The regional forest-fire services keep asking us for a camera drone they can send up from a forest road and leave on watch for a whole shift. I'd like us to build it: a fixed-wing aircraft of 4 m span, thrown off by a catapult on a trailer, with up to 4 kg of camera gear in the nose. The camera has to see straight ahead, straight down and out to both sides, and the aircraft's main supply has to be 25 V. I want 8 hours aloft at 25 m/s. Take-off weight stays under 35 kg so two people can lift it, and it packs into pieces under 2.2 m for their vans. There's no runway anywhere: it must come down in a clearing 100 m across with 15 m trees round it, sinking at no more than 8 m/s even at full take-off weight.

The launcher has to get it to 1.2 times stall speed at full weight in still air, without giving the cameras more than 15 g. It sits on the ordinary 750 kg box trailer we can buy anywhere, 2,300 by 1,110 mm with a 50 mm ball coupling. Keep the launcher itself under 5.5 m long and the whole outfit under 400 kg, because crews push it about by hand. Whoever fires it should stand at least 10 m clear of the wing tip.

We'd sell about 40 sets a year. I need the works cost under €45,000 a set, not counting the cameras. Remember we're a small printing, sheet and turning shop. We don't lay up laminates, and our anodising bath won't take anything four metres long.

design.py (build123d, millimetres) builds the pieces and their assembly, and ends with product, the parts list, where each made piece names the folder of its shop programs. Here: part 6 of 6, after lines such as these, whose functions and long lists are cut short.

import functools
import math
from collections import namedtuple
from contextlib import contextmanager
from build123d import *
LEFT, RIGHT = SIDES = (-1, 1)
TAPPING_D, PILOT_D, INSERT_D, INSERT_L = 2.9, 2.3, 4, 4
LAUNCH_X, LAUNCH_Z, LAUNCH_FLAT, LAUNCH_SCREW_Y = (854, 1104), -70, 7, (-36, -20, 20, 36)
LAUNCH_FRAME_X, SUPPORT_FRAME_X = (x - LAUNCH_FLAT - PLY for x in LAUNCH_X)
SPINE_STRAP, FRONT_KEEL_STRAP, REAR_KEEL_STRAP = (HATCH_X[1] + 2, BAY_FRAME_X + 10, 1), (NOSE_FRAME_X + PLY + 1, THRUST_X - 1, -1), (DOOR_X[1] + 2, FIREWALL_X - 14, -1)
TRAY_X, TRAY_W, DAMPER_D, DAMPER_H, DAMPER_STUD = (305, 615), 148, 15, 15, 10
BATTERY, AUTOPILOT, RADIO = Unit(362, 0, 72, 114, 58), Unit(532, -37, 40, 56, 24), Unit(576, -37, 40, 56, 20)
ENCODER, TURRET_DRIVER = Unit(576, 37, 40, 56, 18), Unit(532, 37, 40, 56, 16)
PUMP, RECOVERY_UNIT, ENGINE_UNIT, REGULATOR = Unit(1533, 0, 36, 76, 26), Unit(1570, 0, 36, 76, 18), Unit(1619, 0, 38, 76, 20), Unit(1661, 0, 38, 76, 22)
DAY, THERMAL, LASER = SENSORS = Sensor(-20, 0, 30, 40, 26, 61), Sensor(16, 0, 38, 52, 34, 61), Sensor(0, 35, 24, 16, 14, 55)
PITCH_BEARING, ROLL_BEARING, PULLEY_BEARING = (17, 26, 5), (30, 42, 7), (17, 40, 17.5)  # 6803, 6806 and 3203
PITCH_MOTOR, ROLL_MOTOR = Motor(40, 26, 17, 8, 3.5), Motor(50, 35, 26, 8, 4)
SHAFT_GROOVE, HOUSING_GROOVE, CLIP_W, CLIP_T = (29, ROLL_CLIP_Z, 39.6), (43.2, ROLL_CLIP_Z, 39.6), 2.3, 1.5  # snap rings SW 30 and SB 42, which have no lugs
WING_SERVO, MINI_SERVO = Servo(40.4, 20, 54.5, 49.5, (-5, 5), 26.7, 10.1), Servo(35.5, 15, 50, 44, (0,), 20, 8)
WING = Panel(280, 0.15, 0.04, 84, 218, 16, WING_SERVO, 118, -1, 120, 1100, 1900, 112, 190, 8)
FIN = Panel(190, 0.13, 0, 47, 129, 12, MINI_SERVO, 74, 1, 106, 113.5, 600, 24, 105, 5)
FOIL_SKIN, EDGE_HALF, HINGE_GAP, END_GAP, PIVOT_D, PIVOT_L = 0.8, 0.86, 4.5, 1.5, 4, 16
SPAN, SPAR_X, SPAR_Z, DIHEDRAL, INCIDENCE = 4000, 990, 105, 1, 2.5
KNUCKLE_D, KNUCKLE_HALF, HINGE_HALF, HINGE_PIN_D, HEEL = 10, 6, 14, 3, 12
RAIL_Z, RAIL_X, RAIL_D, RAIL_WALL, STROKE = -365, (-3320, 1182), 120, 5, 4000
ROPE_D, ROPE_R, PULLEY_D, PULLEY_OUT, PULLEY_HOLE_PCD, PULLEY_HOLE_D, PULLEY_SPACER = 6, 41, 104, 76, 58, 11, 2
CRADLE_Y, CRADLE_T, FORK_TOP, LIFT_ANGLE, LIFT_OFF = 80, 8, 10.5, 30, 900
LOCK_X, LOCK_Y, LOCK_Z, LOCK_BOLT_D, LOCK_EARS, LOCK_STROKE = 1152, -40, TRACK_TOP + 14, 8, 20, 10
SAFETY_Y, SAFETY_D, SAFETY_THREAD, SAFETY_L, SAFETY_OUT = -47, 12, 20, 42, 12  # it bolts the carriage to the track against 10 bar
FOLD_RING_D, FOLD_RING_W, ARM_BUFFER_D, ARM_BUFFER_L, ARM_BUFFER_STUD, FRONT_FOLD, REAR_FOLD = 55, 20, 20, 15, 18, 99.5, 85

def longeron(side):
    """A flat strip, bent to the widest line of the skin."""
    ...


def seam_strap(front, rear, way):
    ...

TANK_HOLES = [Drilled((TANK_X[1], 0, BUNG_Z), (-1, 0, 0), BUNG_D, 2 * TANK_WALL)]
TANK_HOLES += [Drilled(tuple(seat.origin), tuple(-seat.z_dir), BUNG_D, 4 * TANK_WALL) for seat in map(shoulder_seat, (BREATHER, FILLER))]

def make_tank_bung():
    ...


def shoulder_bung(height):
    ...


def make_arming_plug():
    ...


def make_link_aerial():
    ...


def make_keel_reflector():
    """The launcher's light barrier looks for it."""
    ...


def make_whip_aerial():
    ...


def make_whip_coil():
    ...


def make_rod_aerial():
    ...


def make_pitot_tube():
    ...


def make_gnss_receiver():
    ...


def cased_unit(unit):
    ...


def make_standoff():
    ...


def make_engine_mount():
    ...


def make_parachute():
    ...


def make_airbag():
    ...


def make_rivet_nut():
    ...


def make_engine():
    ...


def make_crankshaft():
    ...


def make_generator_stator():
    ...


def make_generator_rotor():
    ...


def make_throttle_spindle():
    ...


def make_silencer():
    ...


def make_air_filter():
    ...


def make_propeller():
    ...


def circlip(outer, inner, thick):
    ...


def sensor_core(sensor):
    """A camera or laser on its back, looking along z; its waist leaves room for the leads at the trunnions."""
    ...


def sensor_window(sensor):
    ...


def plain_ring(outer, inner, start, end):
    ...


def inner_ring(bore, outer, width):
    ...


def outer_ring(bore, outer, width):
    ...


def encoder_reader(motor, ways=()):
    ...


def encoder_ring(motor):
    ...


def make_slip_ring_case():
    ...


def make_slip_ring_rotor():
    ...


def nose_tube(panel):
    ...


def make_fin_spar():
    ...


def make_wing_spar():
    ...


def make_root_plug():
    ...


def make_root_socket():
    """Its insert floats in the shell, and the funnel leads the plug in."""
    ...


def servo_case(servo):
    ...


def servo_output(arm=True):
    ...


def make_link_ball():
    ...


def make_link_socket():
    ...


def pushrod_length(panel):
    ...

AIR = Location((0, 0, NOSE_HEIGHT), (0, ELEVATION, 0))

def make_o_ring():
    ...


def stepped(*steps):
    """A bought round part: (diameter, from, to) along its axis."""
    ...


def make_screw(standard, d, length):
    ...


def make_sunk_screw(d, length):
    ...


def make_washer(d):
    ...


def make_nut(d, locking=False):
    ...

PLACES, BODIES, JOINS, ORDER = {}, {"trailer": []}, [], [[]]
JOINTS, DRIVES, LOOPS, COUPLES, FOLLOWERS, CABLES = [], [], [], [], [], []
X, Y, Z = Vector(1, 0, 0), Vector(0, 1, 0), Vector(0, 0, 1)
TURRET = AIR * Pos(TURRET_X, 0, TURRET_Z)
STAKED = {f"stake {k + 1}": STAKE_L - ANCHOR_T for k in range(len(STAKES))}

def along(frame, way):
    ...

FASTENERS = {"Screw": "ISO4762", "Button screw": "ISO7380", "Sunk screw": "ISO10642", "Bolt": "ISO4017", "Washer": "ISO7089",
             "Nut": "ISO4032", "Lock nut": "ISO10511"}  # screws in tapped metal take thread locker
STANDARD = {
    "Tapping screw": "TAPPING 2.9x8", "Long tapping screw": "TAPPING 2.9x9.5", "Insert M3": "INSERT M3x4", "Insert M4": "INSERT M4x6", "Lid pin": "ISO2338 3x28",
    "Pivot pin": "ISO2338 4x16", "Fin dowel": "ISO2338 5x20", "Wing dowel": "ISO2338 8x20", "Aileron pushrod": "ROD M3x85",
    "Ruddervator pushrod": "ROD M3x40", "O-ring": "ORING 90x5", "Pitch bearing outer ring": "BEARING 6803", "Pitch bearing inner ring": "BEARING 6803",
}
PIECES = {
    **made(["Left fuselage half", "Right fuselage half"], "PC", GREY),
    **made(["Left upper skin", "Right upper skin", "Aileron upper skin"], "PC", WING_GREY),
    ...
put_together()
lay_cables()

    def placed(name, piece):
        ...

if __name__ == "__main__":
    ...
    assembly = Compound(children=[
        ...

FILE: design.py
        *placed("Pitch encoder reader", encoder_reader(PITCH_MOTOR)),  # Pitch encoder reader
        *placed("Pitch encoder ring", encoder_ring(PITCH_MOTOR)),  # Pitch encoder ring
        *placed("Slip ring", make_slip_ring_case()),  # Slip ring
        *placed("Slip ring rotor", make_slip_ring_rotor()),  # Slip ring rotor
        *placed("Day camera", sensor_core(DAY)),  # Day camera
        *placed("Thermal camera", sensor_core(THERMAL)),  # Thermal camera
        *placed("Laser", sensor_core(LASER)),  # Laser
        *placed("Day window", sensor_window(DAY)),  # Day window
        *placed("Thermal window", sensor_window(THERMAL)),  # Thermal window
        *placed("Laser window", sensor_window(LASER)),  # Laser window
        *placed("Engine", make_engine()),  # Engine
        *placed("Crankshaft", make_crankshaft()),  # Crankshaft
        *placed("Generator stator", make_generator_stator()),  # Generator stator
        *placed("Generator rotor", make_generator_rotor()),  # Generator rotor
        *placed("Throttle spindle", make_throttle_spindle()),  # Throttle spindle
        *placed("Silencer", make_silencer()),  # Silencer
        *placed("Air filter", make_air_filter()),  # Air filter
        *placed("Propeller", make_propeller()),  # Propeller
        *placed("Wing servo", servo_case(WING_SERVO)),  # Wing servo
        *placed("Wing servo arm", servo_output()),  # Wing servo arm
        *placed("Mini servo", servo_case(MINI_SERVO)),  # Mini servo
        *placed("Mini servo arm", servo_output()),  # Mini servo arm
        *placed("Throttle servo", servo_case(MINI_SERVO)),  # Throttle servo
        *placed("Throttle servo output", servo_output(arm=False)),  # Throttle servo output
        *placed("Link socket", make_link_socket()),  # Link socket
        *placed("Link ball", make_link_ball()),  # Link ball
        *placed("Arming plug", make_arming_plug()),  # Arming plug
        *placed("Root plug", make_root_plug()),  # Root plug
        *placed("Root socket", make_root_socket()),  # Root socket
        *placed("Battery", cased_unit(BATTERY)),  # Battery
        *placed("Autopilot", cased_unit(AUTOPILOT)),  # Autopilot
        *placed("Data radio", cased_unit(RADIO)),  # Data radio
        *placed("Video encoder", cased_unit(ENCODER)),  # Video encoder
        *placed("Turret driver", cased_unit(TURRET_DRIVER)),  # Turret driver
        *placed("Fuel pump", cased_unit(PUMP)),  # Fuel pump
        *placed("Recovery unit", cased_unit(RECOVERY_UNIT)),  # Recovery unit
        *placed("Engine controller", cased_unit(ENGINE_UNIT)),  # Engine controller
        *placed("Generator regulator", cased_unit(REGULATOR)),  # Generator regulator
        *placed("GNSS receiver", make_gnss_receiver()),  # GNSS receiver
        *placed("Whip aerial", make_whip_aerial()),  # Whip aerial
        *placed("Whip coil", make_whip_coil()),  # Whip coil
        *placed("Rod aerial", make_rod_aerial()),  # Rod aerial
        *placed("Link aerial", make_link_aerial()),  # Link aerial
        *placed("Keel reflector", make_keel_reflector()),  # Keel reflector
        *placed("Pitot tube", make_pitot_tube()),  # Pitot tube
        *placed("Parachute", make_parachute()),  # Parachute
        *placed("Airbag", make_airbag()),  # Airbag
        *placed("Rivet nut", make_rivet_nut()),  # Rivet nut
        *placed("Tank bung", make_tank_bung()),  # Tank bung
        *placed("Filler bung", shoulder_bung(22)),  # Filler bung
        *placed("Vent bung", shoulder_bung(26)),  # Vent bung
        *placed("Tray damper", stepped((4, -DAMPER_STUD, 0), (DAMPER_D, 0, DAMPER_H), (4, DAMPER_H, DAMPER_H + DAMPER_STUD))),  # Tray damper
        *placed("Engine mount", make_engine_mount()),  # Engine mount
        *placed("Wing spar", make_wing_spar()),  # Wing spar
        *placed("Left longeron", longeron(LEFT)),  # Left longeron
        *placed("Right longeron", longeron(RIGHT)),  # Right longeron
        *placed("Spine strap", seam_strap(*SPINE_STRAP)),  # Spine strap
        *placed("Front keel strap", seam_strap(*FRONT_KEEL_STRAP)),  # Front keel strap
        *placed("Rear keel strap", seam_strap(*REAR_KEEL_STRAP)),  # Rear keel strap
        *placed("Fin spar", make_fin_spar()),  # Fin spar
        *placed("Aileron tube", nose_tube(WING)),  # Aileron tube
        *placed("Ruddervator tube", nose_tube(FIN)),  # Ruddervator tube
        *placed("Pulley spacer", plain_ring(24, PULLEY_BEARING[0] + 0.1, 0, PULLEY_SPACER)),  # Pulley spacer
        *placed("Standoff", make_standoff()),  # Standoff
        *placed("Shaft circlip", circlip(SHAFT_GROOVE[0] + 2 * CLIP_W, SHAFT_GROOVE[0], CLIP_T)),  # Shaft circlip
        *placed("Bore circlip", circlip(HOUSING_GROOVE[0], HOUSING_GROOVE[0] - 2 * CLIP_W, CLIP_T)),  # Bore circlip
        *placed("Screw M3x6", make_screw("ISO4762", 3, 6)),  # Screw M3x6
        *placed("Screw M3x10", make_screw("ISO4762", 3, 10)),  # Screw M3x10
        *placed("Screw M3x16", make_screw("ISO4762", 3, 16)),  # Screw M3x16
        *placed("Screw M3x25", make_screw("ISO4762", 3, 25)),  # Screw M3x25
        *placed("Screw M4x10", make_screw("ISO4762", 4, 10)),  # Screw M4x10
        *placed("Screw M4x12", make_screw("ISO4762", 4, 12)),  # Screw M4x12
        *placed("Screw M4x14", make_screw("ISO4762", 4, 14)),  # Screw M4x14
        *placed("Screw M4x25", make_screw("ISO4762", 4, 25)),  # Screw M4x25
        *placed("Screw M5x20", make_screw("ISO4762", 5, 20)),  # Screw M5x20
        *placed("Screw M6x20", make_screw("ISO4762", 6, 20)),  # Screw M6x20
        *placed("Screw M6x35", make_screw("ISO4762", 6, 35)),  # Screw M6x35
        *placed("Screw M8x40", make_screw("ISO4762", 8, 40)),  # Screw M8x40
        *placed("Button screw M3x8", make_screw("ISO7380", 3, 8)),  # Button screw M3x8
        *placed("Button screw M6x8", make_screw("ISO7380", 6, 8)),  # Button screw M6x8
        *placed("Button screw M6x10", make_screw("ISO7380", 6, 10)),  # Button screw M6x10
        *placed("Button screw M6x12", make_screw("ISO7380", 6, 12)),  # Button screw M6x12
        *placed("Button screw M6x16", make_screw("ISO7380", 6, 16)),  # Button screw M6x16
        *placed("Button screw M8x16", make_screw("ISO7380", 8, 16)),  # Button screw M8x16
        *placed("Button screw M8x20", make_screw("ISO7380", 8, 20)),  # Button screw M8x20
        *placed("Sunk screw M8x16", make_sunk_screw(8, 16)),  # Sunk screw M8x16
        *placed("Bolt M10x45", make_screw("ISO4017", 10, 45)),  # Bolt M10x45
        *placed("Bolt M12x60", make_screw("ISO4017", 12, 60)),  # Bolt M12x60
        *placed("Bolt M20x70", make_screw("ISO4017", 20, 70)),  # Bolt M20x70
        *placed("Nut M3", make_nut(3)),  # Nut M3
        *placed("Nut M8", make_nut(8)),  # Nut M8
        *placed("Washer M5", make_washer(5)),  # Washer M5
        *placed("Washer M10", make_washer(10)),  # Washer M10
        *placed("Lock nut M4", make_nut(4, locking=True)),  # Lock nut M4
        *placed("Lock nut M6", make_nut(6, locking=True)),  # Lock nut M6
        *placed("Lock nut M8", make_nut(8, locking=True)),  # Lock nut M8
        *placed("Lock nut M10", make_nut(10, locking=True)),  # Lock nut M10
        *placed("Lock nut M12x1.5", make_nut(12, locking=True)),  # Lock nut M12x1.5
        *placed("Lock nut M12", make_nut(12, locking=True)),  # Lock nut M12
        *placed("Lock nut M20", make_nut(20, locking=True)),  # Lock nut M20
        *placed("Tapping screw", make_screw("TAPPING", TAPPING_D, 8)),  # Tapping screw
        *placed("Long tapping screw", make_screw("TAPPING", TAPPING_D, 9.5)),  # Long tapping screw
        *placed("Insert M3", plain_ring(INSERT_D, 3, -INSERT_L, 0)),  # Insert M3
        *placed("Insert M4", plain_ring(5, 4, -6, 0)),  # Insert M4
        *placed("Lid pin", stepped((HINGE_PIN_D, 0, 2 * HINGE_HALF))),  # Lid pin
        *placed("Pivot pin", stepped((PIVOT_D, 0, PIVOT_L))),  # Pivot pin
        *placed("Fin dowel", stepped((FIN.dowel_d, 0, 20))),  # Fin dowel
        *placed("Wing dowel", stepped((WING.dowel_d, 0, 20))),  # Wing dowel
        *placed("Aileron pushrod", stepped((3, -pushrod_length(WING), 0))),  # Aileron pushrod
        *placed("Ruddervator pushrod", stepped((3, -pushrod_length(FIN), 0))),  # Ruddervator pushrod
        *placed("O-ring", make_o_ring()),  # O-ring
        *placed("Pitch bearing outer ring", outer_ring(*PITCH_BEARING)),  # Pitch bearing outer ring
        *placed("Pitch bearing inner ring", inner_ring(*PITCH_BEARING)),  # Pitch bearing inner ring
        *placed("Pulley bearing outer ring", outer_ring(*PULLEY_BEARING)),  # Pulley bearing outer ring
        *placed("Pulley bearing inner ring", inner_ring(*PULLEY_BEARING)),  # Pulley bearing inner ring
    ])

    product = {
        "name": "Catapult-launched fixed-wing camera aircraft on its trailer launcher",
        "yearly": 40,
        "pieces": {**PIECES, **{name: {"bought": size} for name, size in STANDARD.items()},
                   **{name: {"bought": f"{FASTENERS[kind]} {size}"} for name in PLACES for kind, _, size in [name.rpartition(" ")] if kind in FASTENERS}},
        "bodies": BODIES,
        "joins": JOINS,
        "joints": JOINTS,
        "loops": LOOPS,
        "couples": COUPLES,
        "followers": FOLLOWERS,
        "drives": DRIVES,
        "stops": [{"joint": "launch", "at": 0, "between": ["Rear cross bar-1", "Buffer-3"]},
                  {"joint": "launch", "at": STROKE, "between": ["Front cross bar-1", "Buffer-1"]},
                  {"joint": "lift off", "at": 0, "between": ["Launch bar-1", "Front arm-1"]},
                  {"joint": "front arms", "at": 0, "between": ["Foot rod-1", "Cradle side-1"]},
                  {"joint": "front arms", "at": FRONT_FOLD, "between": ["Fold buffer-1", "Track-1"]},
                  {"joint": "parachute lid", "at": 0, "between": ["Parachute lid-1", "Spring cup-1"]},
                  {"joint": "parachute lid", "at": 90, "between": ["Parachute lid-1", "Tail deck-1"]},
                  {"joint": "airbag door", "at": 90, "between": ["Airbag door-1", "Airbag bay-1"]}],
        # Aircraft. Every outlet of the power board is a keyed plug with 5 A pins for supply, return and the autopilot's CAN pair (250 kbit/s,
        #   ended on the board). Each voltage has its own plug: 4 pins for 6.8 V, 6 for 12 V, 8 for 5 V, 10 for 25 V.
        #   25 V bus, 9 A at most: battery 21.6 V 10 Ah, and generator 150 W with regulator (fuse F2, 10 A); both pass the arming plug (30 A) and F1 (15 A).
        #   25 V, a fuse each: radio with three coaxial leads (2 A); recovery unit (1 A); turret driver (4 A). Roll motor and roll encoder have leads of
        #     their own through the turret flange; pitch motor and pitch encoder (5 V from the driver) hang on the slip ring, 2 A a way, the motor on doubled ways.
        #   12 V, 5 A, for the engine alone: its controller, and from it spark plug, injector with crank and head sensors, throttle servo and fuel pump (2.4 A).
        #   12 V, 5 A, fused at 3 A: video encoder, and from it cameras and laser through doubled ways of the slip ring and the trunnions (1.8 A).
        #   6.8 V, 5 A, twice: both aileron servos; both ruddervator servos (2.4 A stalled), each with the CAN pair through its root plug.
        #   5 V, 2 A: autopilot, and from it the satellite receiver; a twin tube brings it pitot and static pressure.
        #   Stop: without the arming plug, ignition, pump and all drives are dead. The recovery unit, on its own cell, stops the engine, then works both latches and the blower.
        #     Its relay opens the engine controller's ignition enable loop, through a two-core lead of its own.
        # Launcher. 24 V from its fused battery: 17 A to the compressor; 2 A through 15 m of lead, key switch, shrouded button and the light barrier's relay to the lock solenoid, whose
        #   contact feeds the launch valve once the bolt is free. The stop button drops both: the valve vents the cylinder, the bolt springs in.
        #   Whoever draws the safety pin carries the key.
        "cables": CABLES,
        "tools": [{"on": "Nose ring-1", "at": tuple(TURRET.position), "payload_kg": 4}],
        "order": ORDER[0],
        "show": [
            {"move": {"turret pitch": -70, "turret roll": -60, "left aileron": 20, "right aileron": 20,
                      "left ruddervator": 25, "right ruddervator": -25, "safety pin": SAFETY_OUT, **STAKED}, "seconds": 1},
            {"move": {"turret pitch": 0, "turret roll": 0, "left aileron": 0, "right aileron": 0, "left ruddervator": 0,
                      "right ruddervator": 0, "throttle": 80, "propeller": 720, "carriage lock": LOCK_STROKE}, "seconds": 1},
            {"move": {"launch": STROKE, "propeller": 2160, **dict.fromkeys(("front pulley", "rear pulley"), math.degrees(STROKE / ROPE_R))}, "seconds": 1.2},
            {"move": {"lift off": 50, "propeller": 2250}, "seconds": 0.1, "steady": True},
            {"move": {"lift off": 350, "propeller": 2610, "front arms": FRONT_FOLD, "left rear arm": REAR_FOLD, "right rear arm": REAR_FOLD},
             "seconds": 0.4, "steady": True},
            {"move": {"lift off": LIFT_OFF, "propeller": 3240, "left ruddervator": -15, "right ruddervator": 15}, "seconds": 0.8, "steady": True},
            {"move": {"turret pitch": -90, "turret roll": 120, "left aileron": -20, "right aileron": -20, "propeller": 4320}, "seconds": 1, "steady": True},
            {"move": {"throttle": 0, "propeller": 4500, "parachute latch": 90, "airbag latch": 90}, "seconds": 0.5},
            {"move": {"parachute lid": 90, "airbag door": 90}, "seconds": 0.8},
        ],
        "digs": [BODIES[name][0] for name in STAKED],
        "carries": [{"on": ["Fuel tank-1"], "newtons": 90}],
        "spec": {
            "grams": 280000,  # an estimate: aircraft 21 kg dry (32 with fuel and full payload), launcher with air set and battery 120, trailer 140
            "size": [None, SPAN, None],
            "volts": 25,
            "hot": {"Engine-1": 150, "Silencer-1": 220, "Generator stator-1": 90, "Generator rotor-1": 70, "Crankshaft-1": 80},
            "flows": [{"of": "petrol", "bar": 0, "bore": 3, **{end: tuple((AIR * Pos(hole.at)).position) for end, hole in (("in", TANK_HOLES[1]), ("out", TANK_HOLES[0]))}}],
            # At the launch's peak the inertia of 32 kg bears aft through saddle and frame on the bar, which the forks drive forward.
            "loads": [{"on": "Thrust saddle-1", "newtons": 3700, "way": along(AIR, X), "at": tuple((AIR * Pos(LAUNCH_FRAME_X, 0, LAUNCH_Z)).position)}],
        },
    }
